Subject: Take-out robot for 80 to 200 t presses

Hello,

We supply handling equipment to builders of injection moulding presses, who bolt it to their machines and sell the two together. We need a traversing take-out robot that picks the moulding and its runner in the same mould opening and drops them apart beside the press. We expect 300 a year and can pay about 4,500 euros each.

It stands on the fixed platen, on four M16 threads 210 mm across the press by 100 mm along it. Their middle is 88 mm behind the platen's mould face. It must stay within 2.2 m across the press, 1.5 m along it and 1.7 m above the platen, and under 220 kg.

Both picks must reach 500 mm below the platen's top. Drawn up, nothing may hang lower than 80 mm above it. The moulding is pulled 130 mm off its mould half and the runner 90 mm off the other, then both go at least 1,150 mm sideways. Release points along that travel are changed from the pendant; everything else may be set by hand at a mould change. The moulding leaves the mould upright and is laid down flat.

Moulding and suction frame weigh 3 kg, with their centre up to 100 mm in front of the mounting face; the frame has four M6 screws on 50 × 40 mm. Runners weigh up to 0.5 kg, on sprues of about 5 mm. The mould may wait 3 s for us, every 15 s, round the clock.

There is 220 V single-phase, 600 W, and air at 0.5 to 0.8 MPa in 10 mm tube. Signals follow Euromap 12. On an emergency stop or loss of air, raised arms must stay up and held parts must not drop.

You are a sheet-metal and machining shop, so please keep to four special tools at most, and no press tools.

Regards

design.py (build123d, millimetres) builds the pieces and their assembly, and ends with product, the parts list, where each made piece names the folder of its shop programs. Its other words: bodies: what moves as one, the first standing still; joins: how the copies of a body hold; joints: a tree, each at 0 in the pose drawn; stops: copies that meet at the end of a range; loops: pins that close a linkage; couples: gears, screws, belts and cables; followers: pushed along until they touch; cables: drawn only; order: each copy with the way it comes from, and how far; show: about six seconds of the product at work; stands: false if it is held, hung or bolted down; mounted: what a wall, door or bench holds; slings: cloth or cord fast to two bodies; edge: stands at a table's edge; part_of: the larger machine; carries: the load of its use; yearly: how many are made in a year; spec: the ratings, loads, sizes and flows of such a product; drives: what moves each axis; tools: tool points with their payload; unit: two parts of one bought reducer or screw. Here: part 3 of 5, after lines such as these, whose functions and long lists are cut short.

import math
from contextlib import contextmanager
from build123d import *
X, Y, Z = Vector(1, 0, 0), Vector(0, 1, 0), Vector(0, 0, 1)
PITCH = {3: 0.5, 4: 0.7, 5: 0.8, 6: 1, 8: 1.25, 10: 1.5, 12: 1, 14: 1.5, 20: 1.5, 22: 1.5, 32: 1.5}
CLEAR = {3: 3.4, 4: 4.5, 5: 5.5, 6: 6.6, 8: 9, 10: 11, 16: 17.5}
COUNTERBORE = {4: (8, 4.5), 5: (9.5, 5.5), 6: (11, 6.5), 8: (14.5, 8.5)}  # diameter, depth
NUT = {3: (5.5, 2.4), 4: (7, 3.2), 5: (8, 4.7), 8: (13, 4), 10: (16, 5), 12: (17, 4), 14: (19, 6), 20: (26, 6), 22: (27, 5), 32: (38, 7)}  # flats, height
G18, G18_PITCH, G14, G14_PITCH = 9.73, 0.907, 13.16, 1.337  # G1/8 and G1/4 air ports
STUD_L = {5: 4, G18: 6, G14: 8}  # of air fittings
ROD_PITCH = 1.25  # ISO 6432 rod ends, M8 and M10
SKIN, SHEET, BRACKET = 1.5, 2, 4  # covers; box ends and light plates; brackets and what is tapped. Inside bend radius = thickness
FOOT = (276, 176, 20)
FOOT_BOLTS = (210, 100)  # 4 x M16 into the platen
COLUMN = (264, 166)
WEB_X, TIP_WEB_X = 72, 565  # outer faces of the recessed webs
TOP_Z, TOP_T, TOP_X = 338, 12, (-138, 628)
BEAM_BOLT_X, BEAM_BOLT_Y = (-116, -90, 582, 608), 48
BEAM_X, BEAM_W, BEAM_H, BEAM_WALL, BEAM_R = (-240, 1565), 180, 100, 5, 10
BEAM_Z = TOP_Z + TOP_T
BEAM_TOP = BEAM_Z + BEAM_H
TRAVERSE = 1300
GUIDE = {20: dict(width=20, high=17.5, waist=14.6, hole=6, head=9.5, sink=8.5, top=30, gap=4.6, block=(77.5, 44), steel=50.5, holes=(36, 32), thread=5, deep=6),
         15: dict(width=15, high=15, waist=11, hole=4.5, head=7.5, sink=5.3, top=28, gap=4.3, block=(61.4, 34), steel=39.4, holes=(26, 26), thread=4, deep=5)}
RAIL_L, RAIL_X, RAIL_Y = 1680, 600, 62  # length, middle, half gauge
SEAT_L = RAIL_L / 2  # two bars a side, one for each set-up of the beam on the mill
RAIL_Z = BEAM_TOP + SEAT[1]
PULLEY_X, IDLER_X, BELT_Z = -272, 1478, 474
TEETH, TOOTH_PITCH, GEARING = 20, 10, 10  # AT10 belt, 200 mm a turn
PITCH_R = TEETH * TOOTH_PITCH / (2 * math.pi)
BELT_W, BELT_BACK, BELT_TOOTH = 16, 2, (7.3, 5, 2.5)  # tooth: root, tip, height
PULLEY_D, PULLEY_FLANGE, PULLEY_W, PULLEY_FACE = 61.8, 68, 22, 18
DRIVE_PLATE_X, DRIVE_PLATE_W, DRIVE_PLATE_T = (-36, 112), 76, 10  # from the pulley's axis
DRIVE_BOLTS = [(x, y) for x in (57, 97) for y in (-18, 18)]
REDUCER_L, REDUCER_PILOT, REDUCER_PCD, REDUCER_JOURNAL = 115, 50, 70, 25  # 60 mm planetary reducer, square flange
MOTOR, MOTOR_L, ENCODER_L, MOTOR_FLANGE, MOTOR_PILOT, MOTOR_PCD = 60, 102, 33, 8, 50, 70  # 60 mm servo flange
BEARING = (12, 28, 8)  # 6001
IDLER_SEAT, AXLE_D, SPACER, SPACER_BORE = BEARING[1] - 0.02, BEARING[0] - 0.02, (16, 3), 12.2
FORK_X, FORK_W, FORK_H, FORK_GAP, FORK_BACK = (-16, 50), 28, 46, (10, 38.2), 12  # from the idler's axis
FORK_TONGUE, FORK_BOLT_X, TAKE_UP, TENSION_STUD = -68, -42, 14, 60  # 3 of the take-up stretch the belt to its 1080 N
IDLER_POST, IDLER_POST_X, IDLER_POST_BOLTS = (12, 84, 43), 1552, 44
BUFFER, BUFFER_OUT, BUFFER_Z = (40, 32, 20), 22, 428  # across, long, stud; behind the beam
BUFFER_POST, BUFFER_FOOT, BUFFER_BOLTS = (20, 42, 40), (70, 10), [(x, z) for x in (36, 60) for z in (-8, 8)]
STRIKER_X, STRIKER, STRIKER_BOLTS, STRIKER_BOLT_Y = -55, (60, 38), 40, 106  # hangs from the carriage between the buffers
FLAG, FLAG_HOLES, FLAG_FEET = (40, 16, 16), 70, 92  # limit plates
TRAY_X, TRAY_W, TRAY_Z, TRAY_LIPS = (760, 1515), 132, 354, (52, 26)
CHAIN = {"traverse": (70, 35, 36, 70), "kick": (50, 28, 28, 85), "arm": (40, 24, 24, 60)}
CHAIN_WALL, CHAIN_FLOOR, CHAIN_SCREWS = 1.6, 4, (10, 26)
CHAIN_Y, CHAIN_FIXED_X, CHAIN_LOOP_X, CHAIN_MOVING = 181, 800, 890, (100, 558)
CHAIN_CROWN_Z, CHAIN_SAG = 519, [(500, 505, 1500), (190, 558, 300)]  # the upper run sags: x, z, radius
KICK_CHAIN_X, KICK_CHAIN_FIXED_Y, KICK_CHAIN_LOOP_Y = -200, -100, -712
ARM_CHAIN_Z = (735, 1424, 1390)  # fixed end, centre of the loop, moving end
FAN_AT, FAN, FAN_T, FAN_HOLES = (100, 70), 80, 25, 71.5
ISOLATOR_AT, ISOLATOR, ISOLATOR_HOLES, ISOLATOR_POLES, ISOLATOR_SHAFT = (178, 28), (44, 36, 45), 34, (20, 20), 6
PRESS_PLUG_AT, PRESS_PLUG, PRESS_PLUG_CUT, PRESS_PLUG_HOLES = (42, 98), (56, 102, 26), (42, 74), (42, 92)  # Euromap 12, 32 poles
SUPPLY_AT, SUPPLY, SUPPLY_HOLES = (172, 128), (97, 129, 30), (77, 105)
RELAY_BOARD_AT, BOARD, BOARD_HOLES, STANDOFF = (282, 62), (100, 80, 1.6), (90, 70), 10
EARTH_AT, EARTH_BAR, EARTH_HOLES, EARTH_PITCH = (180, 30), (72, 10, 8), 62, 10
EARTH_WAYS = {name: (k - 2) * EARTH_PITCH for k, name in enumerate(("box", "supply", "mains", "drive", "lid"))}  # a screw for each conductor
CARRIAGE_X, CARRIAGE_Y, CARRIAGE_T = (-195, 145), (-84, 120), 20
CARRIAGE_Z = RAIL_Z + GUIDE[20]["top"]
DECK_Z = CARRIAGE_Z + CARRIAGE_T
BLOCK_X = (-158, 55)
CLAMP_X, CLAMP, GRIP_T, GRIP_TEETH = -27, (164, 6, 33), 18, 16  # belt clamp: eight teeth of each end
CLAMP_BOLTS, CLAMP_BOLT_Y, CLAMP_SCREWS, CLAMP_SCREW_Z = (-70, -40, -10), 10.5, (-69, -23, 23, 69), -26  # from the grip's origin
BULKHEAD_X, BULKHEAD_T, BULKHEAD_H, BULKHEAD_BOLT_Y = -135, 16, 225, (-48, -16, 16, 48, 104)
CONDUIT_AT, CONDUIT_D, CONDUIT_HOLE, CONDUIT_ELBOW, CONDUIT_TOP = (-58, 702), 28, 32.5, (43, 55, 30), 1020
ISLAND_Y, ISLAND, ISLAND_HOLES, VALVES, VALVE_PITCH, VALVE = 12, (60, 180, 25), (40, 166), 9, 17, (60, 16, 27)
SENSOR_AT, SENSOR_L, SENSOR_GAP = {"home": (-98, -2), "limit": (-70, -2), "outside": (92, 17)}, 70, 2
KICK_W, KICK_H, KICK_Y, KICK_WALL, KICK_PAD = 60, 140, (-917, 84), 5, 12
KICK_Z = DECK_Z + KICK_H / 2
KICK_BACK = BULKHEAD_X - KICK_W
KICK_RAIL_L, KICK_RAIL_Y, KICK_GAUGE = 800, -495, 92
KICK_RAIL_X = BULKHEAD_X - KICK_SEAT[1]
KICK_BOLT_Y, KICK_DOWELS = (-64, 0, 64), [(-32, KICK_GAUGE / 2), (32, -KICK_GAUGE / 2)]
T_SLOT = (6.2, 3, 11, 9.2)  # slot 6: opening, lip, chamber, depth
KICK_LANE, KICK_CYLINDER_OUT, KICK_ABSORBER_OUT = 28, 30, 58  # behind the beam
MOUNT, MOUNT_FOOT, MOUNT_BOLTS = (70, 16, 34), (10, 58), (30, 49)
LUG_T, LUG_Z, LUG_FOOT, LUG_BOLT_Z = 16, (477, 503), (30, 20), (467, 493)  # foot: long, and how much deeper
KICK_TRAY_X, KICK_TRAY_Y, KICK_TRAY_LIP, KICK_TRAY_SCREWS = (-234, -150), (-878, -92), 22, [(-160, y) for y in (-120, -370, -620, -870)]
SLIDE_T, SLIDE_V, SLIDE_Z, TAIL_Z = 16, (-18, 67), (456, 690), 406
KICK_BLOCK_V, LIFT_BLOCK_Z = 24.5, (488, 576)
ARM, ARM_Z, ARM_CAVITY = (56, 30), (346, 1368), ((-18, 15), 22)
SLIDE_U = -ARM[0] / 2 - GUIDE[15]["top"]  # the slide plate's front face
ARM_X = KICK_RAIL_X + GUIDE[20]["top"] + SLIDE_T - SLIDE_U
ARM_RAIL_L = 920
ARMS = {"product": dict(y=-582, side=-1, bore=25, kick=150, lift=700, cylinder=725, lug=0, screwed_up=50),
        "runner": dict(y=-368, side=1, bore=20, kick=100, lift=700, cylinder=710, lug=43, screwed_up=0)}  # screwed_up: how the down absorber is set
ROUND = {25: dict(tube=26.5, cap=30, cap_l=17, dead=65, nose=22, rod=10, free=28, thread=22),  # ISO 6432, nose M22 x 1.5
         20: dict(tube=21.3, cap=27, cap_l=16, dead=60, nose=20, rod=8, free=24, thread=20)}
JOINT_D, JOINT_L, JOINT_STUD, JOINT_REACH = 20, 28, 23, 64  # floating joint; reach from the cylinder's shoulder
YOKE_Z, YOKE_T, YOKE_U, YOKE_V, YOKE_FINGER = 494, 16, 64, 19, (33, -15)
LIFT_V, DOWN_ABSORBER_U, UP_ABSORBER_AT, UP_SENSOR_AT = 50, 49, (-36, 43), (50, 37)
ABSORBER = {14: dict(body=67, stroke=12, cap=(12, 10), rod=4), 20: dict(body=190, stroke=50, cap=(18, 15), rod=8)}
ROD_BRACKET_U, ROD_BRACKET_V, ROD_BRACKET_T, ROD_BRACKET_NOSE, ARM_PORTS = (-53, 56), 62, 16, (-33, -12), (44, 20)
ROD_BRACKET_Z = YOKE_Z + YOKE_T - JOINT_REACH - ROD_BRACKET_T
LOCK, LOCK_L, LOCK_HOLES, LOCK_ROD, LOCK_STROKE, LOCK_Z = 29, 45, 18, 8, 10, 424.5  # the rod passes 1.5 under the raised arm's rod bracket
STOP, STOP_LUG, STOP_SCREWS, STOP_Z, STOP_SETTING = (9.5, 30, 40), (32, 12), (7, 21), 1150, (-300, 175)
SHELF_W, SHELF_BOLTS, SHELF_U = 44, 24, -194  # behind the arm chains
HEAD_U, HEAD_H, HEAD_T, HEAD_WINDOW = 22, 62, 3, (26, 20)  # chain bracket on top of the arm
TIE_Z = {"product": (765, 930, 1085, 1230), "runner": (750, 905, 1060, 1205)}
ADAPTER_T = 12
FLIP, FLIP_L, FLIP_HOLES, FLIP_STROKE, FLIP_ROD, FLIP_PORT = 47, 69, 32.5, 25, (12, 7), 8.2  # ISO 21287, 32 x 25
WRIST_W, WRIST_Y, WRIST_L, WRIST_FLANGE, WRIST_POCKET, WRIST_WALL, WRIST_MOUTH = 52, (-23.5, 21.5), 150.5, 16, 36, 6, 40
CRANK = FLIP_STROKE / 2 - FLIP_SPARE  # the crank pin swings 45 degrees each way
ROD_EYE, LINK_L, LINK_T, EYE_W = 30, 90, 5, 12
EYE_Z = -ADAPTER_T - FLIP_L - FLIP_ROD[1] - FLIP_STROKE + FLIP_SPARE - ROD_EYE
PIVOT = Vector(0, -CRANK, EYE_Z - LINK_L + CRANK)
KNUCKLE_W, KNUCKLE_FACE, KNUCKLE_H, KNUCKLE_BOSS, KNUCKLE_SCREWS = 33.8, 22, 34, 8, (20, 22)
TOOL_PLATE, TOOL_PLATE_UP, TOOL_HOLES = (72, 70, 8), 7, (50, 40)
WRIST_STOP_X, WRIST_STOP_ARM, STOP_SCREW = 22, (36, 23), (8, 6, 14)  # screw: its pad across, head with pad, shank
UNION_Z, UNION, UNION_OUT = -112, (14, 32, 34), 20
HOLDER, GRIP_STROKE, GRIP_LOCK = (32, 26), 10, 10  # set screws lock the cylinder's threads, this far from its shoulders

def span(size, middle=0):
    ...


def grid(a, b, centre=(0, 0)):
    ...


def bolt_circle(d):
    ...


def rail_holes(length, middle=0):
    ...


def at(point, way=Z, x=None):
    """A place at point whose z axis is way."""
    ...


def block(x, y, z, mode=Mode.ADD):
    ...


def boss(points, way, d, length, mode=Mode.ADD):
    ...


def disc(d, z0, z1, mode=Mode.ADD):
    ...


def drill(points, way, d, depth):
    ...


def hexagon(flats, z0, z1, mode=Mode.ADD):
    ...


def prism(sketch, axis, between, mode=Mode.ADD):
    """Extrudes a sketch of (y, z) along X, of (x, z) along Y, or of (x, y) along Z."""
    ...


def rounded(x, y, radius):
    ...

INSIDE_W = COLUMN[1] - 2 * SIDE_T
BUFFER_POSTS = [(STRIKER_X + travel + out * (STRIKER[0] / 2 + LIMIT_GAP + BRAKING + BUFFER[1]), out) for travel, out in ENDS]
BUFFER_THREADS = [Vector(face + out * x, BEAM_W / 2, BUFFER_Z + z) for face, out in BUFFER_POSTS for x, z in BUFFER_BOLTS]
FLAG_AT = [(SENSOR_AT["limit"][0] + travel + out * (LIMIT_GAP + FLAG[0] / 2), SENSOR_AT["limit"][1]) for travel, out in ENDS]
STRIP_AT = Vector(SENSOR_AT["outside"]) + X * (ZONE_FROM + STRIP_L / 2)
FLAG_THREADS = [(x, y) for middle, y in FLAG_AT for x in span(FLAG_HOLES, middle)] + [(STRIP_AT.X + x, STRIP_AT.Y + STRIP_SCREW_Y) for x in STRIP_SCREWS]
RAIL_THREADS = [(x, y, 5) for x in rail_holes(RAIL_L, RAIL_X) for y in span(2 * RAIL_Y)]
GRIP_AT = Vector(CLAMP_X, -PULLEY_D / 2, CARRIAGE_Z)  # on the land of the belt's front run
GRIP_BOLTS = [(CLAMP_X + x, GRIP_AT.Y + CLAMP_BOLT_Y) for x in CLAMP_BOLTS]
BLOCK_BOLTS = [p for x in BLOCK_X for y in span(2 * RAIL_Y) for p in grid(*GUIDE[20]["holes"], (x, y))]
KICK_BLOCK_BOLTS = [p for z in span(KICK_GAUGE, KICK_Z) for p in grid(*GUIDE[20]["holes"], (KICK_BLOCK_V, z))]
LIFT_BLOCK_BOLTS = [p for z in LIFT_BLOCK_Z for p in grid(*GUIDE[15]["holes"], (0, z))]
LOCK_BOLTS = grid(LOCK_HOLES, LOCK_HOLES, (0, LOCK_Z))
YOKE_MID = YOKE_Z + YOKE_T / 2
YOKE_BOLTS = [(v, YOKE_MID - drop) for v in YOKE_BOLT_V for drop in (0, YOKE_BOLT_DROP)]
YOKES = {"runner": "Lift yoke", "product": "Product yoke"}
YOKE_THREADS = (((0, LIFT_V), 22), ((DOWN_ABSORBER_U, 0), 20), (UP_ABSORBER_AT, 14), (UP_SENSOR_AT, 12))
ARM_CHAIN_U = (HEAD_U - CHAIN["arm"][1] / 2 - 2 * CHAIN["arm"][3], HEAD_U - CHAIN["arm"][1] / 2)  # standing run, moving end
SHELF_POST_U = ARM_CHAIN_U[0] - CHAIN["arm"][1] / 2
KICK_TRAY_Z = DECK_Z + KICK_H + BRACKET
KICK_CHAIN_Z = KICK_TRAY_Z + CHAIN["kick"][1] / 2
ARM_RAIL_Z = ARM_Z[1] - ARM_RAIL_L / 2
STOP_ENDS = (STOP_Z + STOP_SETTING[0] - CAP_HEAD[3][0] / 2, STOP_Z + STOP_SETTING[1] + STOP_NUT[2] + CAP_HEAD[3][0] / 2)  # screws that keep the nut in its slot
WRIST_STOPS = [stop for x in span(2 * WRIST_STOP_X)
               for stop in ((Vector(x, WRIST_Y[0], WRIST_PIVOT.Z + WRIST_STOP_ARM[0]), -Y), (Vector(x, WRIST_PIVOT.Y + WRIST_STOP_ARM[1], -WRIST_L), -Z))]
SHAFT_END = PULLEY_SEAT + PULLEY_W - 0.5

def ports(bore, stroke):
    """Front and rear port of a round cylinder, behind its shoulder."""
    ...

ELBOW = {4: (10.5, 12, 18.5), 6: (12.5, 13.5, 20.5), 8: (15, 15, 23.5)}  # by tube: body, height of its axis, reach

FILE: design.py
def make_isolator_shaft():
    with BuildPart() as shaft:
        disc(ISOLATOR_SHAFT, 0, ISOLATOR[2] / 2)
        block(span(ISOLATOR_SHAFT), span(ISOLATOR_SHAFT), (-14, 0))
    return shaft.part


def make_isolator_plate():
    with BuildPart() as plate:
        prism(rounded(span(ISOLATOR[0]), span(ISOLATOR[0]), 3), Z, (0, 4))
        disc(2 * ISOLATOR_SHAFT, 0, 4, Mode.SUBTRACT)
        drill([(x, 0) for x in span(ISOLATOR_HOLES)], Z, CLEAR[4], 4)
    return plate.part


def make_isolator_handle():
    with BuildPart() as handle:
        disc(24, 4.3, 14)
        block(span(8), span(36), (14, 28))
        block(span(ISOLATOR_SHAFT - 0.04), span(ISOLATOR_SHAFT - 0.04), (0, 14 - SHEET), Mode.SUBTRACT)
        drill([(-4, 10, 21)], X, 7, 8)  # for a padlock
    return handle.part


def make_earth_bar():
    long, wide, high = EARTH_BAR
    with BuildPart() as bar:
        block(span(long), span(wide), (0, high))
        boss([(x, 0, high) for x in EARTH_WAYS.values()], Z, 7, 3)
        drill([(x, 0) for x in span(EARTH_HOLES)], Z, CLEAR[4], high)
    return bar.part


def make_fan():
    with BuildPart() as fan:
        prism(rounded(span(FAN), span(FAN), 4), Z, (0, FAN_T))
        disc(FAN - 4, 0, FAN_T, Mode.SUBTRACT)
        disc(35, 0, FAN_T - 2)
        block(span(FAN - 2), span(4), (0, 3))
        block(span(4), span(FAN - 2), (0, 3))
        with Locations((0, 0, 14)), PolarLocations(25, 7):
            Box(20, 20, 1.2, rotation=(40, 0, 0))
        drill(grid(FAN_HOLES, FAN_HOLES), Z, CLEAR[4], FAN_T)
    return fan.part


def gland(thread, flats, bore, high):
    with BuildPart() as body:
        disc(thread, -11, 0)
        hexagon(flats, 0, 6)
        disc(flats - 1, 6, high)
        chamfer(body.edges().sort_by(Axis.Z)[-1], 2.5)
        disc(bore, -11, high, Mode.SUBTRACT)
    return body.part


def make_pendant_socket():
    with BuildPart() as socket:
        disc(20, -16, 12)
        disc(26, 0, 2)
        disc(16, 4, 12, Mode.SUBTRACT)
        with Locations((0, 0, 7)), PolarLocations(5, 8):
            Cylinder(0.6, 6)
    return socket.part


def make_press_socket():
    wide, long, high = PRESS_PLUG
    insert = [span(size - 1) for size in PRESS_PLUG_CUT]
    with BuildPart() as socket:
        prism(rounded(span(wide), span(long), 4), Z, (0, 4))
        prism(rounded(span(wide - 6), span(long - 22), 4), Z, (4, high))
        prism(rounded(*insert, 2), Z, (-14, 0))
        prism(rounded(*insert, 2), Z, (high - 8, high), Mode.SUBTRACT)
        with Locations((0, 0, high - 8)), GridLocations(9, 8, 4, 8):
            Box(2.5, 2.5, 8, mode=Mode.SUBTRACT)
        drill(grid(*PRESS_PLUG_HOLES), Z, CLEAR[4], 4)
    return socket.part


def make_conduit_elbow():
    """It leaves the wall along z and turns to +x."""
    out, rise, radius = CONDUIT_ELBOW
    with BuildPart() as fitting:
        with BuildLine(Plane.XZ) as way:
            FilletPolyline((0, 0), (0, out), (rise, out), radius=radius)
        with BuildSketch():
            Circle(CONDUIT_D / 2 + 4)
            Circle(CONDUIT_D / 2 + 0.1, mode=Mode.SUBTRACT)
        sweep(path=way.line)
        disc(32, -BULKHEAD_T - 9, 0)
        disc(CONDUIT_D + 0.2, -BULKHEAD_T - 9, 0, Mode.SUBTRACT)
    return fitting.part


# ======================================================================== Cable chains, each drawn as one solid

def route(corners, radius=0):
    """Points and directions along straights and bends. A corner is (body, point) or (body, point, its own bend radius)."""
    points = [Vector(c[1]) for c in corners]
    legs = [b - a for a, b in zip(points, points[1:])]
    ways = [leg.normalized() for leg in legs]
    want = [0, *[(c[2] if len(c) > 2 else radius) * math.tan(math.radians(a.get_angle(b)) / 2) for c, a, b in zip(corners[1:], ways, ways[1:])], 0]
    room = [min(1, leg.length / max(a + b, 1e-6)) for leg, a, b in zip(legs, want, want[1:])]
    marks = [(corners[0][0], points[0], ways[0])]
    for k in range(1, len(legs)):
        cut = want[k] * min(room[k - 1], room[k])
        marks += [(corners[k][0], points[k] - ways[k - 1] * cut, ways[k - 1]), (corners[k][0], points[k] + ways[k] * cut, ways[k])]
    marks.append((corners[-1][0], points[-1], ways[-1]))
    return [marks[0]] + [b for a, b in zip(marks, marks[1:]) if (b[1] - a[1]).length > 0.5]


def cable_chain(kind, line, floors):
    """Links along a centre line of (x, z) corners. floors: the side, left 1 or right -1, on which each end link has its screw plate."""
    wide, high, pitch, radius = CHAIN[kind]
    marks = route([(None, c[:2], *c[2:]) for c in line], radius)
    path = Wire([Edge.make_line(a, b) if u.get_angle(w) < 0.01 else Edge.make_tangent_arc(a, u, b) for (_, a, u), (_, b, w) in zip(marks, marks[1:])])
    end, half = CHAIN_SCREWS[1] + 8, high / 2
    count = round((path.length - 2 * end) / pitch)
    joints = [end + k * (path.length - 2 * end) / count for k in range(count + 1)]

    def spot(s, left):
        return tuple(path.position_at(s / path.length) + Z.cross(path.tangent_at(s / path.length)) * left)[:2]

    def slab(corners, y, thick):
        return Solid.extrude(Face(Wire.make_polygon([(x, y - thick / 2, z) for x, z in corners])), Y * thick)

    def bar(s0, s1, side, thick):
        return slab([spot(s0, side * half), spot(s1, side * half), spot(s1, side * (half - thick)), spot(s0, side * (half - thick))], 0, wide - CHAIN_WALL)

    rims = [[spot(0, side * half), *[spot(s + ds, side * (half - dip)) for s in joints for ds, dip in ((-1.5, 0), (0, high / 4), (1.5, 0))], spot(path.length, side * half)]
            for side in (1, -1)]
    cheeks = [slab(rims[0] + rims[1][::-1], y, CHAIN_WALL) for y in span(wide - CHAIN_WALL)]
    bars = [bar(a + pitch / 6, b - pitch / 6, side, CHAIN_WALL) for a, b in zip(joints, joints[1:]) for side in (0.96, -0.96)]
    with BuildPart() as chain:
        add([bar(0, end - 2, floors[0], CHAIN_FLOOR), bar(path.length - end + 2, path.length, floors[1], CHAIN_FLOOR)])
        for s, side in [(s, floors[0]) for s in CHAIN_SCREWS] + [(path.length - s, floors[1]) for s in CHAIN_SCREWS]:
            (x0, z0), (x1, z1) = spot(s, 0), spot(s, side * half)
            drill([(x0, 0, z0)], Vector(x1 - x0, 0, z1 - z0).normalized(), CLEAR[4], high)
        add(cheeks + bars)
    return chain.part


TRAVERSE_BEND_X, KICK_BEND_Y, ARM_BEND_Z = CHAIN_LOOP_X + CHAIN["traverse"][3], KICK_CHAIN_LOOP_Y - CHAIN["kick"][3], ARM_CHAIN_Z[1] + CHAIN["arm"][3]
TRAVERSE_RUN_Z, KICK_RUN_Z = TRAY_Z + CHAIN["traverse"][1] / 2, KICK_CHAIN_Z + 2 * CHAIN["kick"][3]
TRAVERSE_LINE = [(CHAIN_FIXED_X, TRAVERSE_RUN_Z), (TRAVERSE_BEND_X, TRAVERSE_RUN_Z), (TRAVERSE_BEND_X, CHAIN_CROWN_Z), *CHAIN_SAG, CHAIN_MOVING]
KICK_LINE = [(KICK_CHAIN_FIXED_Y, KICK_CHAIN_Z), (KICK_BEND_Y, KICK_CHAIN_Z), (KICK_BEND_Y, KICK_RUN_Z), (ARMS["product"]["y"] + SHELF_W / 2, KICK_RUN_Z)]
ARM_LINE = [(ARM_CHAIN_U[0], ARM_CHAIN_Z[0]), (ARM_CHAIN_U[0], ARM_BEND_Z), (ARM_CHAIN_U[1], ARM_BEND_Z), (ARM_CHAIN_U[1], ARM_CHAIN_Z[2])]


def make_traverse_chain():
    return cable_chain("traverse", TRAVERSE_LINE, (-1, 1))


def make_kick_chain():
    return cable_chain("kick", KICK_LINE, (1, -1))


def make_arm_chain():
    return cable_chain("arm", ARM_LINE, (1, 1))


# ======================================================================== Parts list

PIECES = {}
STEEL, SHEET_STEEL, ALUMINIUM, WHITE = "mild steel S235", "steel DC01", "aluminium 6061-T6", "#e6e6e9 paint"


def made(material, finish, *names):
    for name in names:
        PIECES[name] = {"folder": name.lower().replace(" ", "_"), "material": material, "finish": finish}


def bought(name, sold_as, material=None, finish=None, grams=None, threads=None, **more):
    entry = {"bought": sold_as, "material": material, "finish": finish, "grams": grams, "threads": threads, **more}
    PIECES[name] = {key: value for key, value in entry.items() if value}


def threads(male, d, points, way, length, pitch=None):
    return [{"male": male, "d": d, "pitch": pitch or PITCH.get(d, G18_PITCH), "from": tuple(Vector(p)), "to": tuple(Vector(p) + way * length)} for p in points]


def stud(d, z0, z1, pitch=None):
    return threads(True, d, [(0, 0, z0)], Z, z1 - z0, pitch)


def socket(d, z0, z1, pitch=None):
    return threads(False, d, [(0, 0, z0)], Z, z1 - z0, pitch)


made(STEEL, WHITE, "Foot", "Pedestal front", "Pedestal back", "Pedestal web", "Pedestal soffit", "Pedestal top", "Traverse beam", "Rail seat", "Drive pad", "Idler pad",
     "Idler post", "Buffer post", "Chain bracket", "Kick tray", "Chain shelf", "Conduit shelf")
made(SHEET_STEEL, WHITE, "Nose band", "Nose cheek", "Motor guard", "Idler cover", "Traverse tray", "Box chassis", "Box fan end", "Box plug end", "Box lid", "Hood", "Hood gable",
     "Product cover", "Runner cover", "Arm head")
made(STEEL, "black paint", "Left hanger", "Right hanger")
made(SHEET_STEEL, "zinc steel", "Sensor plate", "Zone strip")
made(STEEL, "zinc steel", "Box panel", "Hood bracket", "Nut bar", "Drive plate", "Idler fork", "Idler spacer", "Stop nut", "Wrist link", "Gripper pusher", "Belt clamp")
made("steel C45", "blackened steel", "Idler axle")
made("steel C45", "nickel", "Gripper jaw")
made(ALUMINIUM, "aluminium", "Idler", "Carriage plate", "Belt grip", "Bulkhead", "Kick stop", "Kick mount", "Product lug", "Runner lug", "Lift yoke", "Depth stop",
     "Wrist adapter", "Wrist body", "Tool plate", "Gripper holder", "Gripper head", "Product yoke", "Striker")
made(ALUMINIUM, "black anodised aluminium", "Product slide", "Runner slide", "Product rod bracket", "Runner rod bracket", "Wrist knuckle")
made("aluminium 6063-T6", "aluminium", "Kick beam", "Arm")
made("ABS", "#e6e6e9 plastic", "Kick cap")
made("FR4", "green plastic", "Relay board", "Valve board")
made(SHEET_STEEL, "blackened steel", "Pivot keeper")

# Threads whose screw also carries a lock nut
PIECES["Idler fork"]["threads"] = threads(False, 8, [(FORK_X[1], 0, BELT_Z - BEAM_TOP)], -X, FORK_BACK)
PIECES["Carriage plate"]["threads"] = threads(False, 12, SENSOR_AT.values(), Z, CARRIAGE_T)
PIECES["Kick stop"]["threads"] = threads(False, 14, [(-KICK_ABSORBER_OUT, 0)], Y, MOUNT[1])
PIECES["Kick mount"]["threads"] = PIECES["Kick stop"]["threads"] + threads(False, 22, [(-KICK_CYLINDER_OUT, 0)], Y, MOUNT[1])
for arm, name in YOKES.items():
    PIECES[name]["threads"] = [thread for (u, v), size in YOKE_THREADS for thread in threads(False, size, [(u, v * ARMS[arm]["side"], -YOKE_T / 2)], Z, YOKE_T)]
PIECES["Wrist body"]["threads"] = [thread for point, way in WRIST_STOPS for thread in threads(False, 4, [point], -way, 11)]
PIECES["Gripper pusher"]["threads"] = socket(8, 0, -16)

for size, grams, rails in ((20, 300, (("Traverse rail", 2.21 * RAIL_L), ("Kick rail", 2.21 * KICK_RAIL_L))), (15, 180, (("Arm rail", 1.45 * ARM_RAIL_L),))):
    unit = f"profile rail and carriage {size}, standard, cut to length"
    bought(f"Rail block {size}", unit, "bearing steel", "blackened steel", grams,
           threads(False, GUIDE[size]["thread"], [(x, y, GUIDE[size]["top"]) for x, y in grid(*GUIDE[size]["holes"])], -Z, GUIDE[size]["deep"]))
    for name, grams in rails:
        bought(name, unit, "bearing steel", "steel" if name == "Traverse rail" else "blackened steel", round(grams))

unit = "planetary reducer, 60 mm square flange, 10:1, 28 N m, 46 N m to accelerate, 16 mm shaft on taper roller bearings for 2400 N radial, sealed"
bought("Reducer housing", unit, "steel", "black paint", 950,
       threads(False, 5, bolt_circle(REDUCER_PCD), -Z, 10) + threads(False, 5, [(x, y, -REDUCER_L) for x, y in bolt_circle(MOTOR_PCD)], Z, 12))
bought("Reducer output", unit, "steel", "steel", 430, socket(5, SHAFT_END, SHAFT_END - 12))
bought("Reducer input", unit, "steel", "steel", 120)
unit = "AC servo motor 220 V 400 W, 1.27 N m, 3000 rpm, with encoder and keyed shaft"
bought("Servo motor", unit, "aluminium", "black paint", 1000)
bought("Servo rotor", unit, "steel", "steel", 350)
bought("Drive pulley", "timing pulley AT10, 20 teeth, 16 mm belt, bore 16, keyway", "steel C45", "blackened steel", 450)
bought("Pulley key", "parallel key DIN 6885 B 5 x 5 x 20", "steel C45", "steel", 4)
bought("Pulley washer", "shaft end washer 5.5 x 22 x 2", "steel", "zinc steel", 5)
bought("Timing belt", "timing belt AT10, 16 wide, polyurethane with steel cords, 2450 N, open, 3700 long", "TPU", "#cfcabb rubber", 340, flexible=True)
bought("Idler bearing inner", "BEARING 6001")
bought("Idler bearing outer", "BEARING 6001")
bought("Tension stud", f"ROD M8x{TENSION_STUD}", finish="blackened steel")
bought("Rubber buffer", "rubber stop buffer 40 x 32, 50 J, stud M8 x 20", "rubber NR", "black rubber", 75, stud(8, 0, -BUFFER[2]))

CYLINDERS = {"Product kick": (25, ARMS["product"]["kick"]), "Runner kick": (20, ARMS["runner"]["kick"]), "Product lift": (25, ARMS["product"]["cylinder"]),
             "Runner lift": (20, ARMS["runner"]["cylinder"]), "Gripper": (20, GRIP_STROKE)}
for name, (bore, stroke) in CYLINDERS.items():
    size, sensing = ROUND[bore], {"kick": ", with reed switches 24 V", "Gripper": ", with Hall switch 24 V, hysteresis 0.2 mm"}.get(name.split()[-1], "")
    unit = f"round air cylinder {bore} x {stroke}, ISO 6432, magnetic piston" + sensing
    tail = stud(22, -size["dead"] - stroke, -size["dead"] - stroke - size["nose"]) if name == "Gripper" else []
    bought(f"{name} cylinder", unit, "stainless steel 304 and aluminium", "stainless steel", round(bore * (6.5 + 0.018 * stroke)),
           stud(22, 0, size["nose"]) + tail + threads(False, G18, [(0, size["cap"] / 2, -z) for z in ports(bore, stroke)], -Y, STUD_L[G18] + 1))
    bought(f"{name} rod", unit, "stainless steel", "chrome", round(size["rod"] ** 2 * (0.7 + 0.0062 * stroke)), stud(size["rod"], size["free"], size["free"] + size["thread"], ROD_PITCH))
    if sensing:
        bought(f"{name} switch", unit, "PA6", "black plastic", 12)
for size in (8, 10):
    bought(f"Floating joint M{size}", f"floating joint for piston rods M{size} x 1.25", "steel", "zinc steel", 7 * size,
           stud(size, 0, JOINT_STUD, ROD_PITCH) + socket(size, -JOINT_L, 16 - JOINT_L, ROD_PITCH))
unit = "compact air cylinder 32 x 25, inside thread M8, self-adjusting end cushions, with two reed switches 24 V"
bought("Flip cylinder", unit, "aluminium", "aluminium", 270, threads(False, G18, [(0, -FLIP / 2, -z) for z in (FLIP_PORT, FLIP_L - FLIP_PORT)], Y, STUD_L[G18] + 1))
bought("Flip rod", unit, "stainless steel", "stainless steel", 60, socket(8, 0, 14))
bought("Flip switch", unit, "PA6", "black plastic", 5)
bought("Stop screw", "stop screw M4 x 14 with a urethane pad", "steel", "blackened steel", 3, stud(4, 0, -STOP_SCREW[2]))
bought("Rod eye", "rod end M8, male, right-hand, bore 8", "steel", "zinc steel", 38, stud(8, ROD_EYE + 12, ROD_EYE - 13))
unit = "compact air cylinder 16 x 10, single acting, spring extended, long plain rod"
bought("Lock cylinder", unit, "aluminium", "aluminium", 81,
       threads(False, 4, grid(LOCK_HOLES, LOCK_HOLES), -Z, 10) + threads(False, 5, [(0, LOCK / 2, -6)], -Y, 5) + socket(5, -LOCK_L, 5 - LOCK_L))
bought("Lock rod", unit, "hardened steel", "chrome", 22)
bought("Lock breather", "pneumatic silencer M5", "PP", "black plastic", 4, stud(5, 0, -4))
for size, grams, joules in ((14, 65, 15), (20, 290, 60)):
    unit = f"hydraulic shock absorber M{size} x 1.5, stroke {ABSORBER[size]['stroke']}, {joules} J, spring return"
    bought(f"Absorber M{size}", unit, "steel", "blackened steel", grams, stud(size, 0, -ABSORBER[size]["body"]))
    bought(f"Plunger M{size}", unit, "steel", "blackened steel", grams // 7)
for name, thread, tube in (("Elbow 8", G18, 8), ("Elbow 6", G18, 6), ("Elbow 4", G18, 4), ("Lock elbow", 5, 4)):
    bought(name, f"one-touch L fitting PL{tube}, {'M5' if thread == 5 else 'G1/8'}, for {tube} mm air tube", "PBT and brass", "black plastic", 2 * tube, stud(thread, 0, -STUD_L[thread]))
for bore in ROUND:
    bought(f"Cable tie {bore}", "cable tie 7.6 x 200, nylon", "pa66", "black plastic", 2, flexible=True)
unit = ("valve island, pilot coils 24 V DC 1 W, push-in ports, exhaust throttles: five spring-centred 5/3 valves with double pilot checks and bleed buttons, "
        "three detented double-solenoid 5/2, one spring-return 5/2")
bought("Valve manifold", unit, "aluminium", "aluminium", 560, threads(False, G14, [(0, ISLAND[1] / 2, ISLAND[2] / 2)], -Y, 10, G14_PITCH))
for name, grams in (("Centre valve", 95), ("Valve", 70), ("Lock valve", 70)):
    bought(name, unit, "aluminium", "aluminium", grams)
bought("Valve coils", unit, "pa6 over copper", "black plastic", 460)
bought("Inlet fitting", "one-touch straight fitting, G1/4, for 10 mm air tube", "brass", "nickel", 28, stud(G14, 0, -STUD_L[G14], G14_PITCH))
bought("Air branch", "plug-in Y fitting, 6 mm stem, for two 4 mm tubes", "PBT", "black plastic", 7)
bought("Port plug", "blanking plug for a 6 mm push-in port", "PBT", "#1f6fa8 plastic", 1)
bought("Vacuum ejector", "vacuum ejector, nozzle 1.0, push-in ports", "PBT", "dark grey plastic", 45)
bought("Tool union", "twin push-in union, 6 mm tube, with mounting hole", "PBT", "#1f6fa8 plastic", 14)
bought("Filter regulator", "air service unit G3/8, 10 bar: lockable 3/2 shut-off and exhaust valve, filter regulator with gauge and bracket, soft-start valve, "
       "pressure switch 24 V", "aluminium", "dark grey paint", 905)

bought("Proximity switch", "inductive proximity switch M12 x 1, flush, 4 mm on all metals (factor 1), 24 V DC, NPN 200 mA", "brass", "nickel", 35, stud(12, 0, SENSOR_L))
unit = "signal lamp 22 mm, LED, 24 V AC/DC, amber, screw terminals"
bought("Signal lamp", unit, "pa6", "black plastic", 14, stud(22, 0, -27))
bought("Lamp lens", unit, "pc", "#d9661f plastic", 4)
bought("Buzzer", "piezo buzzer 24 V DC 10 mA, with ears and leads", "ABS", "black plastic", 5)
bought("Vacuum switch", "digital vacuum switch 30 x 30, 24 V DC, panel clips", "PBT", "dark grey plastic", 40)
bought("Servo drive", "AC servo drive 220 V 400 W, 2.8 A, 8.4 A peak, built-in braking resistor 100 ohm, shorts the motor when its mains is cut", "aluminium and PC", "dark grey plastic", 1000)
bought("Power supply", "cased switching power supply 24 V 4.5 A, with fuse and overload trip", "aluminium", "aluminium", 340, threads(False, 3, grid(*SUPPLY_HOLES), Z, 3))
bought("Controller", "one-axis take-out robot controller, 24 V DC 8 W, 24 active-low inputs, 24 sinking outputs of 0.3 A, plug-in terminals", "steel", "black paint", 320)
bought("DIN rail", "DIN rail TH35 x 7.5, 88 long", "steel", "zinc steel", 30)
bought("Safety rail", "DIN rail TH35 x 7.5, 44 long", "steel", "zinc steel", 15)
bought("Safety relay", "emergency-stop safety relay 24 V DC 2 W, force-guided contacts 6 A, monitored reset", "PA6", "#d8b51c plastic", 190)
unit = "rotary main switch, two poles, 230 V 20 A, for panel mounting"
bought("Isolator shaft", unit, "steel", "zinc steel", 9)
bought("Isolator", unit, "PA6", "black plastic", 85, threads(False, 4, [(x, 0) for x in span(ISOLATOR_HOLES)], Z, 10))
bought("Isolator plate", "front plate 44 x 44 for a padlockable handle", "PA6", "#d8b51c plastic", 8)
bought("Isolator handle", "padlockable push-on handle for a 6 mm square shaft", "PA6", "#c0281e plastic", 9)
bought("Earth bar", "brass earth bar, five screw terminals", "brass", "brass", 50)
bought("Breaker", "circuit breaker, two poles, C6, 230 V", "PA6", "white plastic", 210)
bought("Contactor", "contactor 9 A 230 V, coil 24 V DC 3 W with diode, mirror contact", "PA6", "grey plastic", 230)
bought("Fan", "axial fan 80 x 80 x 25, 24 V 2.4 W, 64 m3/h", "PBT", "black plastic", 85)
bought("Cable gland", "nylon cable gland M20 x 1.5 for 6 to 12 mm cable", "PA6", "black plastic", 11, stud(20, 0, -11))
bought("Pendant socket", "circular panel connector M20, 8 poles, for the pendant and its emergency stop", "zinc", "nickel", 24, stud(20, 0, -16))

bought("Press socket", "heavy-duty panel connector, 32 poles, Euromap 12", "aluminium", "light grey paint", 220)
bought("Conduit elbow", "elbow fitting M32 x 1.5 for corrugated conduit 28", "PA6", "black plastic", 48, stud(32, 0, -BULKHEAD_T - 9))
bought("Conduit gland", "straight fitting M32 x 1.5 for corrugated conduit 28", "PA6", "black plastic", 26, stud(32, 0, -11))
for kind, grams in (("traverse", 850), ("kick", 520), ("arm", 300)):
    bought(f"{kind.capitalize()} chain", "cable drag chain {} x {}, pitch {}, R{}, with end links".format(*CHAIN[kind]), "PA6", "black plastic", grams, flexible=True)

for size, name in ((3, "ISO4032 M3"), (4, "ISO4032 M4"), (5, "ISO4032 M5"), (8, "ISO4035 M8"), (10, "ISO4035 M10x1.25")):
    bought(f"Nut M{size}", name)
for size, *sold_in in ((12, "brass", "nickel", 4.5), (14, "steel", "zinc steel", 7), (20, "steel", "zinc steel", 13), (22, "PA6", "black plastic", 1.2), (32, "PA6", "black plastic", 3.6)):
    bought(f"Nut M{size}", f"thin lock nut M{size} x {PITCH[size]}", *sold_in, socket(size, 0, NUT[size][1]))
# The foot bolts go 25 into the press's platen; that length is left out with the platen
bought("Cap screw M16x45", "socket head cap screw M16 x 45, class 12.9", "steel", "blackened steel", 105, stud(16, 0, -FOOT[2], 2), hosted=True)
bought("Nose nut", "cylinder nose nut M22 x 1.5", "steel", "zinc steel", 10, socket(22, 0, NUT[22][1]))
bought("Weld nut", "hexagon weld nut M4, plain", "steel", "steel", 0.8, socket(4, 0, NUT[4][1]))
bought("Union spacer", "aluminium distance sleeve 4.3 x 12 x 20", "aluminium", "aluminium", 5)
bought("Slot nut", "sliding T-slot nut M6, 17 x 10.6 x 5", "steel", "zinc steel", 6, socket(6, 0, -5))
bought("Panel standoff", "STANDOFF M4x12")
bought("Board standoff", "brass board pillar M3 x 10, stud 6 long", "brass", "brass", 2, stud(3, 0, -6) + socket(3, STANDOFF, STANDOFF - 7))
bought("Lock bush", "wrapped composite bush 8 x 10 x 12", "steel with bronze and PTFE lining", "tin-plated steel", 2.5)
bought("Crank bush", "dry-running plastic bush 6 x 8 x 10, bore E10 in an H7 seat", "acetal (POM)", "dark grey plastic", 0.3)
bought("Pivot bush", "dry-running plastic bush 8 x 10 x 10 with a 15 mm flange, bore E10 in an H7 seat", "acetal (POM)", "dark grey plastic", 0.6)
for d, length in ((8, 50), (8, 22), (6, 22), (5, 30), (5, 14)):
    bought(f"Pin {d}x{length}", f"ISO2338 {d}x{length}")


# ======================================================================== Assembly, in the order of work

PLACES, BODIES, JOINS, JOINTS, FOLLOWERS, DRIVES, STOPS, BENCHES = {}, {"base": []}, [], [], [], [], [], [[]]
STANDARDS = {"Cap screw": "ISO4762", "Button screw": "ISO7380", "Tray screw": "ISO7380", "Hex bolt": "ISO4017", "Set screw": "ISO4026"}
AIR = 0.49  # MPa


def place(piece, body, *locations):
    """Adds copies of a piece to a body, and gives their names."""
    known = PLACES.setdefault(piece, [])
    names = [f"{piece}-{len(known) + k + 1}" for k in range(len(locations))]
    known += locations
    BODIES.setdefault(body, []).extend(names)
    return names


def put(names, way=Z, travel=60, **how):
    BENCHES[-1].append({"put": list(names), **(how or ({"from": tuple(way), "travel": travel} if BENCHES[-1] else {}))})
    return names


def fit(piece, body, locations, way=Z, travel=60, **how):
    return put(place(piece, body, *(locations if isinstance(locations, list) else [locations])), way, travel, **how)


def join(kind, names, others):
    JOINS.extend([a, b, kind] for a in names for b in others)


@contextmanager
def bench(name, way=Z, travel=60, **how):
    """What is fitted inside is built aside, and then put in as one."""
    BENCHES.append([])
    yield
    steps = BENCHES.pop()
    BENCHES[-1].append({"group": name, "steps": steps})
    put([f"@{name}"], way, travel, **how)


def screws(size, length, body, points, way, kind="Cap screw", **how):
    """Heads bear at the points and look along way."""
    piece = f"{kind} M{size}x{length}"
    bought(piece, f"{STANDARDS[kind]} M{size}x{length}", finish="blackened steel" if kind in ("Cap screw", "Tray screw") else "zinc steel")
    return fit(piece, body, [at(p, way) for p in points], way, length + 2, **how)


def buttons(size, length, body, points, way):
    return screws(size, length, body, points, way, "Button screw")


def nuts(size, body, points, way, travel=15):
    return fit(f"Nut M{size}", body, [at(p, way) for p in points], way, travel)


def joint(name, kind, on, point, axis, limits=None, moves=None, **more):
    JOINTS.append({"name": name, "type": kind, "on": on, "moves": moves or name, "at": tuple(Vector(point)), "axis": tuple(axis), **({"range": limits} if limits else {}), **more})


def drive(name, by, rated, peak, speed):
    DRIVES.append({"joint": name, "by": by, "rated": round(rated, 1), "peak": round(peak, 1), "speed": speed})


def thrust(bore, rod=0):
    return AIR * math.pi * (bore ** 2 - rod ** 2) / 4


# ---- Pedestal and beam
foot = fit("Foot", "base", Pos())
webs = fit("Pedestal web", "base", Pos(-WEB_X, 0, FOOT[2])) + fit("Pedestal soffit", "base", Pos())
sides = fit("Pedestal front", "base", Pos(0, -COLUMN[1] / 2), -Y) + fit("Pedestal back", "base", Pos(0, INSIDE_W / 2), Y)
top = fit("Pedestal top", "base", Pos(0, 0, TOP_Z))
join("weld", foot + top, webs + sides)
join("weld", webs, sides)
for x in span(FOOT_BOLTS[0]):
    fit("Cap screw M16x45", "base", [Pos(x, y, FOOT[2]) for y in span(FOOT_BOLTS[1])], path=[(0, 0, 47), (x, 0, 0), (0, -160, 0)])
with bench("beam weldment"):
    beam = fit("Traverse beam", "base", Pos(0, 0, BEAM_TOP))
    for x in span(SEAT_L, RAIL_X):
        join("weld", beam, fit("Rail seat", "base", [Pos(x, y, BEAM_TOP) * Rot(0, 0, 180 * (y < 0)) for y in span(2 * RAIL_Y)]))  # stitch welds
    for piece, way in (("Drive pad", -X), ("Idler pad", X)):
        join("weld", beam, fit(piece, "base", Pos(0, 0, BEAM_TOP - BEAM_WALL), way, 160))
fit("Nut bar", "base", [Pos(0, y, BEAM_Z + BEAM_WALL) for y in span(2 * BEAM_BOLT_Y)], -X, 900)
for end, out in ((BEAM_BOLT_X[:2], -80), (BEAM_BOLT_X[2:], 80)):
    screws(10, 30, "base", [(x, y, TOP_Z) for x in end for y in span(2 * BEAM_BOLT_Y)], -Z, path=[(0, 0, -32), (out, 0, 0), (0, -160, 0)])
fit("Traverse rail", "base", [Pos(RAIL_X, y, RAIL_Z) for y in span(2 * RAIL_Y)])
screws(5, 20, "base", [(x, y, RAIL_Z + GUIDE[20]["high"] - GUIDE[20]["sink"]) for x, y, _ in RAIL_THREADS], Z)
for x in BLOCK_X[::-1]:
    fit("Rail block 20", "carriage", [Pos(x, y, RAIL_Z) for y in span(2 * RAIL_Y)], -X, 400)
joint("traverse", "slide", "base", (0, 0, CARRIAGE_Z), X, [0, TRAVERSE], "carriage")

# ---- Belt drive
REDUCER_AT, MOTOR_AT = Vector(PULLEY_X, 0, BEAM_TOP), Vector(PULLEY_X, 0, BEAM_TOP - REDUCER_L)
with bench("drive unit", -X, 160):
    fit("Drive plate", "base", Pos(REDUCER_AT))
    reducer = put(place("Reducer housing", "base", Pos(REDUCER_AT)) + place("Reducer input", "rotor", Pos(REDUCER_AT)) + place("Reducer output", "pulley", Pos(REDUCER_AT)), -Z)
    screws(5, 12, "base", [REDUCER_AT + (x, y, DRIVE_PLATE_T - COUNTERBORE[5][1]) for x, y in bolt_circle(REDUCER_PCD)], Z)
    servo = put(place("Servo motor", "base", Pos(MOTOR_AT)) + place("Servo rotor", "rotor", Pos(MOTOR_AT)), -Z)
    screws(5, 16, "base", [MOTOR_AT + (x, y, -MOTOR_FLANGE) for x, y in bolt_circle(MOTOR_PCD)], -Z)
    fit("Pulley key", "pulley", Pos(PULLEY_X, 0, BELT_Z), X, 10)
    fit("Drive pulley", "pulley", Pos(PULLEY_X, 0, BELT_Z))
    fit("Pulley washer", "pulley", Pos(PULLEY_X, 0, BELT_Z + PULLEY_W / 2))
    screws(5, 12, "pulley", [(PULLEY_X, 0, BELT_Z + PULLEY_W / 2 + 2)], Z)
screws(8, 25, "base", [REDUCER_AT + (x, y, DRIVE_PLATE_T) for x, y in DRIVE_BOLTS], Z)
IDLER_AT = Vector(IDLER_X, 0, BEAM_TOP)
with bench("idler unit"):
    fit("Idler fork", "base", Pos(IDLER_AT))
    with bench("idler wheel", -X, 110):
        idler = fit("Idler", "idler", Pos(IDLER_X, 0, BELT_Z - PULLEY_W / 2))
        for way in (Z, -Z):
            fit("Idler spacer", "base", at((IDLER_X, 0, BELT_Z), way), way, 20)
            seat = at(Vector(IDLER_X, 0, BELT_Z) + way * (PULLEY_W / 2 - BEARING[2]), way)
            join("press", idler, put(place("Idler bearing outer", "idler", seat) + place("Idler bearing inner", "base", seat), way, 20)[:1])
    fit("Idler spacer", "base", [Pos(IDLER_AT + Z * z) for z in (FORK_GAP[0], FORK_GAP[0] + SPACER[1] + PULLEY_W)], -X, 90)
    fit("Idler axle", "base", Pos(IDLER_AT + Z * FORK_H))
    screws(4, 10, "base", [IDLER_AT + (FORK_X[0], 0, (FORK_GAP[1] + FORK_H) / 2)], -X, "Set screw")
    fit("Tension stud", "base", at((IDLER_X + FORK_X[1] - FORK_BACK + TENSION_STUD, 0, BELT_Z), X), X, 20)
    nuts(8, "base", [(IDLER_X + FORK_X[1], 0, BELT_Z)], X, 60)
screws(8, 25, "base", [IDLER_AT + (FORK_BOLT_X, 0, FORK_GAP[0])], Z)
fit("Idler post", "base", Pos(IDLER_POST_X, 0, BEAM_TOP), X)
screws(6, 55, "base", [(IDLER_POST_X, y, BEAM_TOP + IDLER_POST[2]) for y in span(IDLER_POST_BOLTS)], Z)
for k in range(2):  # tension nut and lock nut
    nuts(8, "base", [(IDLER_POST_X + IDLER_POST[0] / 2 + k * NUT[8][1], 0, BELT_Z)], X, 25)
fit("Sensor plate", "base", [Pos(x, y, BEAM_TOP) for x, y in FLAG_AT])
fit("Zone strip", "base", Pos(STRIP_AT + Z * BEAM_TOP))
buttons(4, 8, "base", [(x, y, BEAM_TOP + SHEET) for x, y in FLAG_THREADS], Z)
with bench("belt holder"):
    fit("Belt grip", "carriage", Pos(GRIP_AT))
    fit("Belt clamp", "carriage", Pos(GRIP_AT - Y * BELT_BACK), -Y)
    screws(5, 20, "carriage", [GRIP_AT + (x, GRIP_T - COUNTERBORE[5][1], CLAMP_SCREW_Z) for x in CLAMP_SCREWS], Y)
fit("Timing belt", "base", Pos(PULLEY_X, 0, BELT_Z), in_place="wound")
for (x, out), end in zip(BUFFER_POSTS, ("home", "far")):
    with bench(f"{end} buffer", Y):
        fit("Buffer post", "base", Pos(x, BEAM_W / 2, BUFFER_Z) * Rot(0, 90 - 90 * out, 0))
        fit("Rubber buffer", "base", at((x, BEAM_W / 2 + BUFFER_OUT, BUFFER_Z), X * -out), X * -out)
screws(6, 16, "base", [p + Y * BUFFER_FOOT[1] for p in BUFFER_THREADS], Y)
for name, x in (("pulley", PULLEY_X), ("rotor", PULLEY_X), ("idler", IDLER_X)):
    joint(name, "hinge", "base", (x, 0, BELT_Z), Z)
BELT_PULL = 1.27 * GEARING * 0.9 / (PITCH_R / 1000)  # 359 N from the servo's rated torque, at 90 % efficiency
drive("traverse", servo, BELT_PULL, 3 * BELT_PULL, 3000 / 60 / GEARING * TEETH * TOOTH_PITCH)

# ---- Carriage and kick beam
with bench("carriage frame"):
    fit("Carriage plate", "carriage", Pos(0, 0, CARRIAGE_Z))
    fit("Bulkhead", "carriage", Pos(BULKHEAD_X, 0, DECK_Z))
    screws(8, 30, "carriage", [(BULKHEAD_X + BULKHEAD_T / 2, y, CARRIAGE_Z + COUNTERBORE[8][1]) for y in BULKHEAD_BOLT_Y], -Z)
    fit("Striker", "carriage", Pos(STRIKER_X, 0, CARRIAGE_Z), -Z)
    screws(8, 30, "carriage", [(x, STRIKER_BOLT_Y, DECK_Z - COUNTERBORE[8][1]) for x in span(STRIKER_BOLTS, STRIKER_X)], Z)
screws(5, 20, "carriage", [(x, y, DECK_Z - COUNTERBORE[5][1]) for x, y in BLOCK_BOLTS], Z)
screws(6, 25, "carriage", [(x, y, DECK_Z - COUNTERBORE[6][1]) for x, y in GRIP_BOLTS], Z)
kick_beam = fit("Kick beam", "carriage", Pos(BULKHEAD_X, 0, KICK_Z), Z, 250)
join("press", fit("Pin 8x22", "carriage", [at((BULKHEAD_X - KICK_PAD, y, KICK_Z + z), X) for y, z in KICK_DOWELS], X, 35), kick_beam)
screws(8, 30, "carriage", [(BULKHEAD_X + BULKHEAD_T, y, z) for y in KICK_BOLT_Y for z in span(KICK_GAUGE, KICK_Z)], X)
SENSOR_Z = BEAM_TOP + FLAG[2] + SENSOR_GAP
fit("Proximity switch", "carriage", [Pos(x, y, SENSOR_Z) for x, y in SENSOR_AT.values()])
nuts(12, "carriage", [(x, y, DECK_Z) for x, y in SENSOR_AT.values()], Z, 45)
fit("Kick rail", "carriage", [at((KICK_RAIL_X, KICK_RAIL_Y, z), X) for z in span(KICK_GAUGE, KICK_Z)], X)
screws(5, 20, "carriage", [(KICK_RAIL_X + GUIDE[20]["high"] - GUIDE[20]["sink"], y, z) for y in rail_holes(KICK_RAIL_L, KICK_RAIL_Y) for z in span(KICK_GAUGE, KICK_Z)], X)


# ---- Slides, kick cylinders and arms
MOUTHS = {}  # where each tube or lead ends: body, point, and the way out of it


def on_arm(arm, u, v, z):
    return Vector(ARM_X + u, ARMS[arm]["y"] + ARMS[arm]["side"] * v, z)


def fit_elbow(name, piece, tube, body, port, out, toward):
    fit(piece, body, at(port, out, toward), out, 7)
    MOUTHS[name] = (body, port + out * ELBOW[tube][1] + toward * ELBOW[tube][2], toward)


def fit_cylinder(name, fixed, moving, shoulder, way, out, switches=()):
    """A round cylinder, screwed in by its nose; its rod points along way and its ports along out."""
    frame = at(shoulder, way, out.cross(way))
    parts = place(f"{name} cylinder", fixed, frame) + place(f"{name} rod", moving, frame)
    for k, behind in enumerate(switches):
        parts += place(f"{name} switch", fixed, frame * Pos(0, 0, -behind))
        MOUTHS[f"{name} switch {k}"] = (fixed, shoulder - way * behind - out.cross(way) * (ROUND[CYLINDERS[name][0]]["tube"] / 2 + 8), -out.cross(way))
    return put(parts, -way, 70)[:2]


def fit_ports(name, tube, body, shoulder, way, out, towards):
    bore, stroke = CYLINDERS[name]
    for end, behind, toward in zip(("front", "rear"), ports(bore, stroke), towards):
        fit_elbow(f"{name} {end}", f"Elbow {tube}", tube, body, shoulder - way * behind + out * (ROUND[bore]["cap"] / 2), out, toward)


def fit_absorber(name, size, body, stop, way, nut_at, striker, struck, screwed_up=0):
    """stop is the cap's face when it is pressed home; struck, if it is drawn so; screwed_up, how far it stands above its lowest setting."""
    stroke, front = ABSORBER[size]["stroke"], stop - way * ABSORBER[size]["cap"][1]
    barrel = f"{name} setting" if screwed_up else body
    parts = put(place(f"Absorber M{size}", barrel, at(front, way)) + place(f"Plunger M{size}", name, at(front + way * (0 if struck else stroke), way)), way, 70)
    lock_nut = nuts(size, body, [nut_at], way if size == 20 else -way, 260 if size == 20 else 20)
    if screwed_up:
        joint(barrel, "screw", body, front, -way, [0, 360 * screwed_up / PITCH[size]], pitch=PITCH[size], holds_by=lock_nut + parts[:1])
    joint(name, "slide", barrel, front, way, [0, stroke] if struck else [-stroke, 0])
    FOLLOWERS.append({"joint": name, "between": [parts[1], striker], "toward": 1})


def fit_slide(arm, number):
    body, title, side = f"{arm} slide", arm.capitalize(), ARMS[arm]["side"]
    back = SLIDE_U - SLIDE_T

    def p(u, v, z):
        return on_arm(arm, u, v, z)

    with bench(body, -Y, 700):
        plate = fit(f"{title} slide", body, Pos(p(SLIDE_U, 0, KICK_Z)))
        join("press", plate, fit("Lock bush", body, at(p(SLIDE_U, 0, LOCK_Z), -X), X, 20))
        fit("Rail block 20", body, [at(p(back - GUIDE[20]["top"], KICK_BLOCK_V, z), X) for z in span(KICK_GAUGE, KICK_Z)], -X)
        screws(5, 16, body, [p(SLIDE_U - COUNTERBORE[5][1], v, z) for v, z in KICK_BLOCK_BOLTS], X)
        lock = put(place("Lock cylinder", body, at(p(back, 0, LOCK_Z), X, Z * side)) + place("Lock rod", f"{arm} lock", at(p(back, 0, LOCK_Z), X)), -X)
        screws(4, 20, body, [p(SLIDE_U - COUNTERBORE[4][1], v, z) for v, z in LOCK_BOLTS], X)
        fit("Lock breather", body, at(p(back - LOCK_L, 0, LOCK_Z), -X), -X, 10)
        fit_elbow(f"{arm} lock", "Lock elbow", 4, body, p(back - 6, -LOCK / 2, LOCK_Z), Y * -side, Z)
        fit(f"{title} lug", body, Pos(p(back, ARMS[arm]["lug"], KICK_Z)), -X)
        screws(8, 25, body, [p(SLIDE_U - COUNTERBORE[8][1], ARMS[arm]["lug"], z) for z in LUG_BOLT_Z], X)
        fit("Rail block 15", body, [at(p(-ARM[0] / 2, 0, z), -X, Z) for z in LIFT_BLOCK_Z], X)
        screws(4, 20, body, [p(back, v, z) for v, z in LIFT_BLOCK_BOLTS], -X)
        with bench(f"{arm} yoke", X):
            fit(YOKES[arm], body, Pos(p(0, 0, YOKE_MID)))
            raised, lowest = ROD_BRACKET_Z + ROD_BRACKET_T, STOP_Z + STOP_SETTING[1] + STOP[2] - STOP_LUG[1] - ARMS[arm]["lift"] + ARMS[arm]["screwed_up"]
            fit_absorber(f"{arm} up absorber", 14, body, p(*UP_ABSORBER_AT, raised), -Z, p(*UP_ABSORBER_AT, YOKE_Z + YOKE_T), f"{title} rod bracket-1", True)
            fit_absorber(f"{arm} down absorber", 20, body, p(DOWN_ABSORBER_U, 0, lowest), Z, p(DOWN_ABSORBER_U, 0, YOKE_Z + YOKE_T), f"Depth stop-{number}", False, ARMS[arm]["screwed_up"])
        screws(6, 30, body, [p(back, v, z) for v, z in YOKE_BOLTS], -X)
    joint(f"{arm} kick", "slide", "carriage", p(back, KICK_BLOCK_V, KICK_Z), Y * side, [0, ARMS[arm]["kick"]], body)
    joint(f"{arm} lock", "slide", body, p(back, 0, LOCK_Z), -X, [0, LOCK_STROKE])
    drive(f"{arm} lock", lock, thrust(16, LOCK_ROD) - 15, thrust(16, LOCK_ROD) - 8, 100)  # less its spring


def fit_kick(arm):
    name, body, way = f"{arm.capitalize()} kick", f"{arm} slide", Y * ARMS[arm]["side"]
    (bore, stroke), lug = CYLINDERS[name], f"{arm.capitalize()} lug-1"
    rod, gap = ROUND[bore]["rod"], JOINT_REACH - MOUNT[1]
    out = Z * -ARMS[arm]["side"]
    home = Vector(KICK_BACK, ARMS[arm]["y"], KICK_Z) + out * KICK_LANE + way * (ARMS[arm]["lug"] - LUG_T / 2)
    ends = (("Kick stop", home + way * (LUG_T + stroke), -way, "out"), ("Kick mount", home, way, "home"))
    fit("Slot nut", "carriage", [at(stop - toward * (gap + y) + X * T_SLOT[1], -X) for _, stop, toward, _ in ends for y in MOUNT_BOLTS], -Y, 1000)
    fit(f"Floating joint M{rod}", body, at(home - X * KICK_CYLINDER_OUT, way), -way, 30)
    for piece, stop, toward, end in ends:
        face = stop - toward * gap
        with bench(f"{arm} {end} stop", -X, 90):
            fit(piece, "carriage", Pos(face) * Rot(180 if toward.Y > 0 else 0, 0, 0))
            fit_absorber(f"{arm} {end} absorber", 14, "carriage", stop - X * KICK_ABSORBER_OUT, toward, face - toward * MOUNT[1] - X * KICK_ABSORBER_OUT, lug, end == "home")
        screws(6, 18, "carriage", [face - toward * y - X * MOUNT_FOOT[0] for y in MOUNT_BOLTS], -X, "Hex bolt")
    shoulder = home - way * JOINT_REACH - X * KICK_CYLINDER_OUT
    fit("Nose nut", "carriage", at(shoulder + way * MOUNT[1], way), out, 40)  # held there while the cylinder is screwed in
    with bench(f"{arm} kick cylinder", path=[tuple(way * -55), tuple(out * 80)]):
        cylinder = fit_cylinder(name, "carriage", body, shoulder, way, out, (32, stroke + 28))
        nuts(rod, body, [shoulder + way * (JOINT_REACH - JOINT_L - NUT[rod][1])], way, 25)
    fit_ports(name, 6, "carriage", shoulder, way, out, (Y, Y))
    drive(f"{arm} kick", cylinder, thrust(bore, rod), thrust(bore), 400)


def fit_arm(arm):
    name, slide, body, setting = f"{arm.capitalize()} lift", f"{arm} slide", f"{arm} arm", f"{arm} depth"
    bore, side, face = ARMS[arm]["bore"], ARMS[arm]["side"], ARM[0] / 2
    rod, shoulder = ROUND[bore]["rod"], on_arm(arm, 0, LIFT_V, YOKE_Z + YOKE_T)

    def p(u, v, z):
        return on_arm(arm, u, v, z)

    with bench(body, Z, 450):
        profile = fit("Arm", body, Pos(p(0, 0, ARM_Z[0])))
        fit("Arm rail", body, at(p(-face, 0, ARM_RAIL_Z), -X, Z), -X)
        screws(4, 18, body, [p(GUIDE[15]["sink"] - GUIDE[15]["high"] - face, 0, z) for z in rail_holes(ARM_RAIL_L, ARM_RAIL_Z)], -X)
        fit("Stop nut", setting, Pos(p(face - T_SLOT[1], 0, STOP_Z)), Z, 240)
        stop = fit("Depth stop", setting, Pos(p(face, 0, STOP_Z)), X)
        screws(5, 12, setting, [p(face + STOP[0] - COUNTERBORE[5][1], 0, STOP_Z + z) for z in STOP_SCREWS], X)
        screws(3, 4, body, [p(face - T_SLOT[3], 0, z) for z in STOP_ENDS], X)
        fit("Arm head", body, Pos(p(0, 0, ARM_Z[1])))
        screws(5, 12, body, [p(-ARM_PORTS[0] / 2, v, ARM_Z[1] + HEAD_T) for v in span(ARM_PORTS[1])], Z)
    fit(f"{arm.capitalize()} rod bracket", body, Pos(p(0, 0, ROD_BRACKET_Z + ROD_BRACKET_T / 2)) * Rot(0 if side > 0 else 180, 0, 0), Y * side, 120)
    screws(5, 55, body, [p(u, ROD_BRACKET_V, ROD_BRACKET_Z + ROD_BRACKET_T / 2) for u in span(ARM_PORTS[0])], Y * side)
    fit("Nose nut", slide, at(shoulder - Z * YOKE_T, -Z), Y * side, 40)  # held there while the cylinder is screwed in
    with bench(f"{arm} lift cylinder", Z, 300):
        cylinder = fit_cylinder(name, slide, body, shoulder, -Z, X)
        nuts(rod, body, [shoulder - Z * (JOINT_REACH - JOINT_L - NUT[rod][1])], -Z, 25)
        fit(f"Floating joint M{rod}", body, at(shoulder - Z * JOINT_REACH, -Z), -Z, 20)
    fit_ports(name, 8, slide, shoulder, -Z, X, (Z, -Z))
    join("tie", cylinder[:1], fit(f"Cable tie {bore}", slide, [Pos(p(0, LIFT_V, z)) for z in TIE_Z[arm]], in_place="tied"))
    sensor = p(*UP_SENSOR_AT, ROD_BRACKET_Z + ROD_BRACKET_T + SENSOR_GAP)
    fit("Proximity switch", slide, Pos(sensor), Z, 70)
    nuts(12, slide, [p(*UP_SENSOR_AT, YOKE_Z + YOKE_T)], Z, 20)
    MOUTHS[f"{arm} up"] = (slide, sensor + Z * (SENSOR_L + 6), Z)
    nuts(rod, body, [p(0, LIFT_V, ROD_BRACKET_Z)], -Z)
    fit("Chain shelf" if arm == "product" else "Conduit shelf", slide, Pos(p(0, 0, SLIDE_Z[1])), -X)
    screws(5, 14, slide, [p(SLIDE_U - SLIDE_T / 2, v, SLIDE_Z[1] + BRACKET) for v in span(SHELF_BOLTS)], Z)
    fit("Arm chain", slide, Pos(p(0, 0, 0)), Y * -side, 50)
    buttons(4, 8, slide, [p(SHELF_POST_U + CHAIN_FLOOR, 0, ARM_CHAIN_Z[0] + s) for s in CHAIN_SCREWS], X)
    buttons(4, 12, body, [p(HEAD_U - CHAIN_FLOOR, 0, ARM_CHAIN_Z[2] + s) for s in CHAIN_SCREWS], -X)
    nuts(4, body, [p(HEAD_U + HEAD_T, 0, ARM_CHAIN_Z[2] + s) for s in CHAIN_SCREWS], X)
    # The full stroke needs the lock drawn back, the depth stop at the top of its slot and the absorber screwed down.
    first = {f"{arm} lock": LOCK_STROKE, setting: STOP_SETTING[1], **{j["name"]: j["range"][1] for j in JOINTS if j["name"] == f"{arm} down absorber setting"}}
    joint(f"{arm} lift", "slide", slide, p(-face, 0, KICK_Z), -Z, [0, ARMS[arm]["lift"]], body, after=first)
    joint(setting, "slide", body, p(face, 0, STOP_Z), Z, list(STOP_SETTING), holds_by=stop + profile)
    drive(f"{arm} lift", cylinder, thrust(bore, rod), thrust(bore), 1200)


for number, arm in enumerate(("runner", "product"), 1):
    fit_slide(arm, number)
    fit_kick(arm)
fit("Kick tray", "carriage", Pos(KICK_CHAIN_X, KICK_CHAIN_FIXED_Y, DECK_Z + KICK_H))
screws(4, 10, "carriage", [(x, y, KICK_TRAY_Z) for x, y in KICK_TRAY_SCREWS], Z, "Tray screw")
for arm in ("runner", "product"):
    fit_arm(arm)

# ---- Wrist
WRIST_AT = on_arm("product", 0, 0, ARM_Z[0])
FLIP_AT, UNION_AT = WRIST_AT - Z * ADAPTER_T, WRIST_AT + (WRIST_W / 2 + UNION_OUT, 0, UNION_Z)
PIVOT_AT, EYE_AT, WRIST_TOP = WRIST_AT + PIVOT, WRIST_AT + Z * EYE_Z, FLIP_AT - Z * FLIP_L
CRANK_AT, TOOL_AT = PIVOT_AT + (0, CRANK, -CRANK), PIVOT_AT + (0, -KNUCKLE_FACE - TOOL_PLATE[2], TOOL_PLATE_UP)
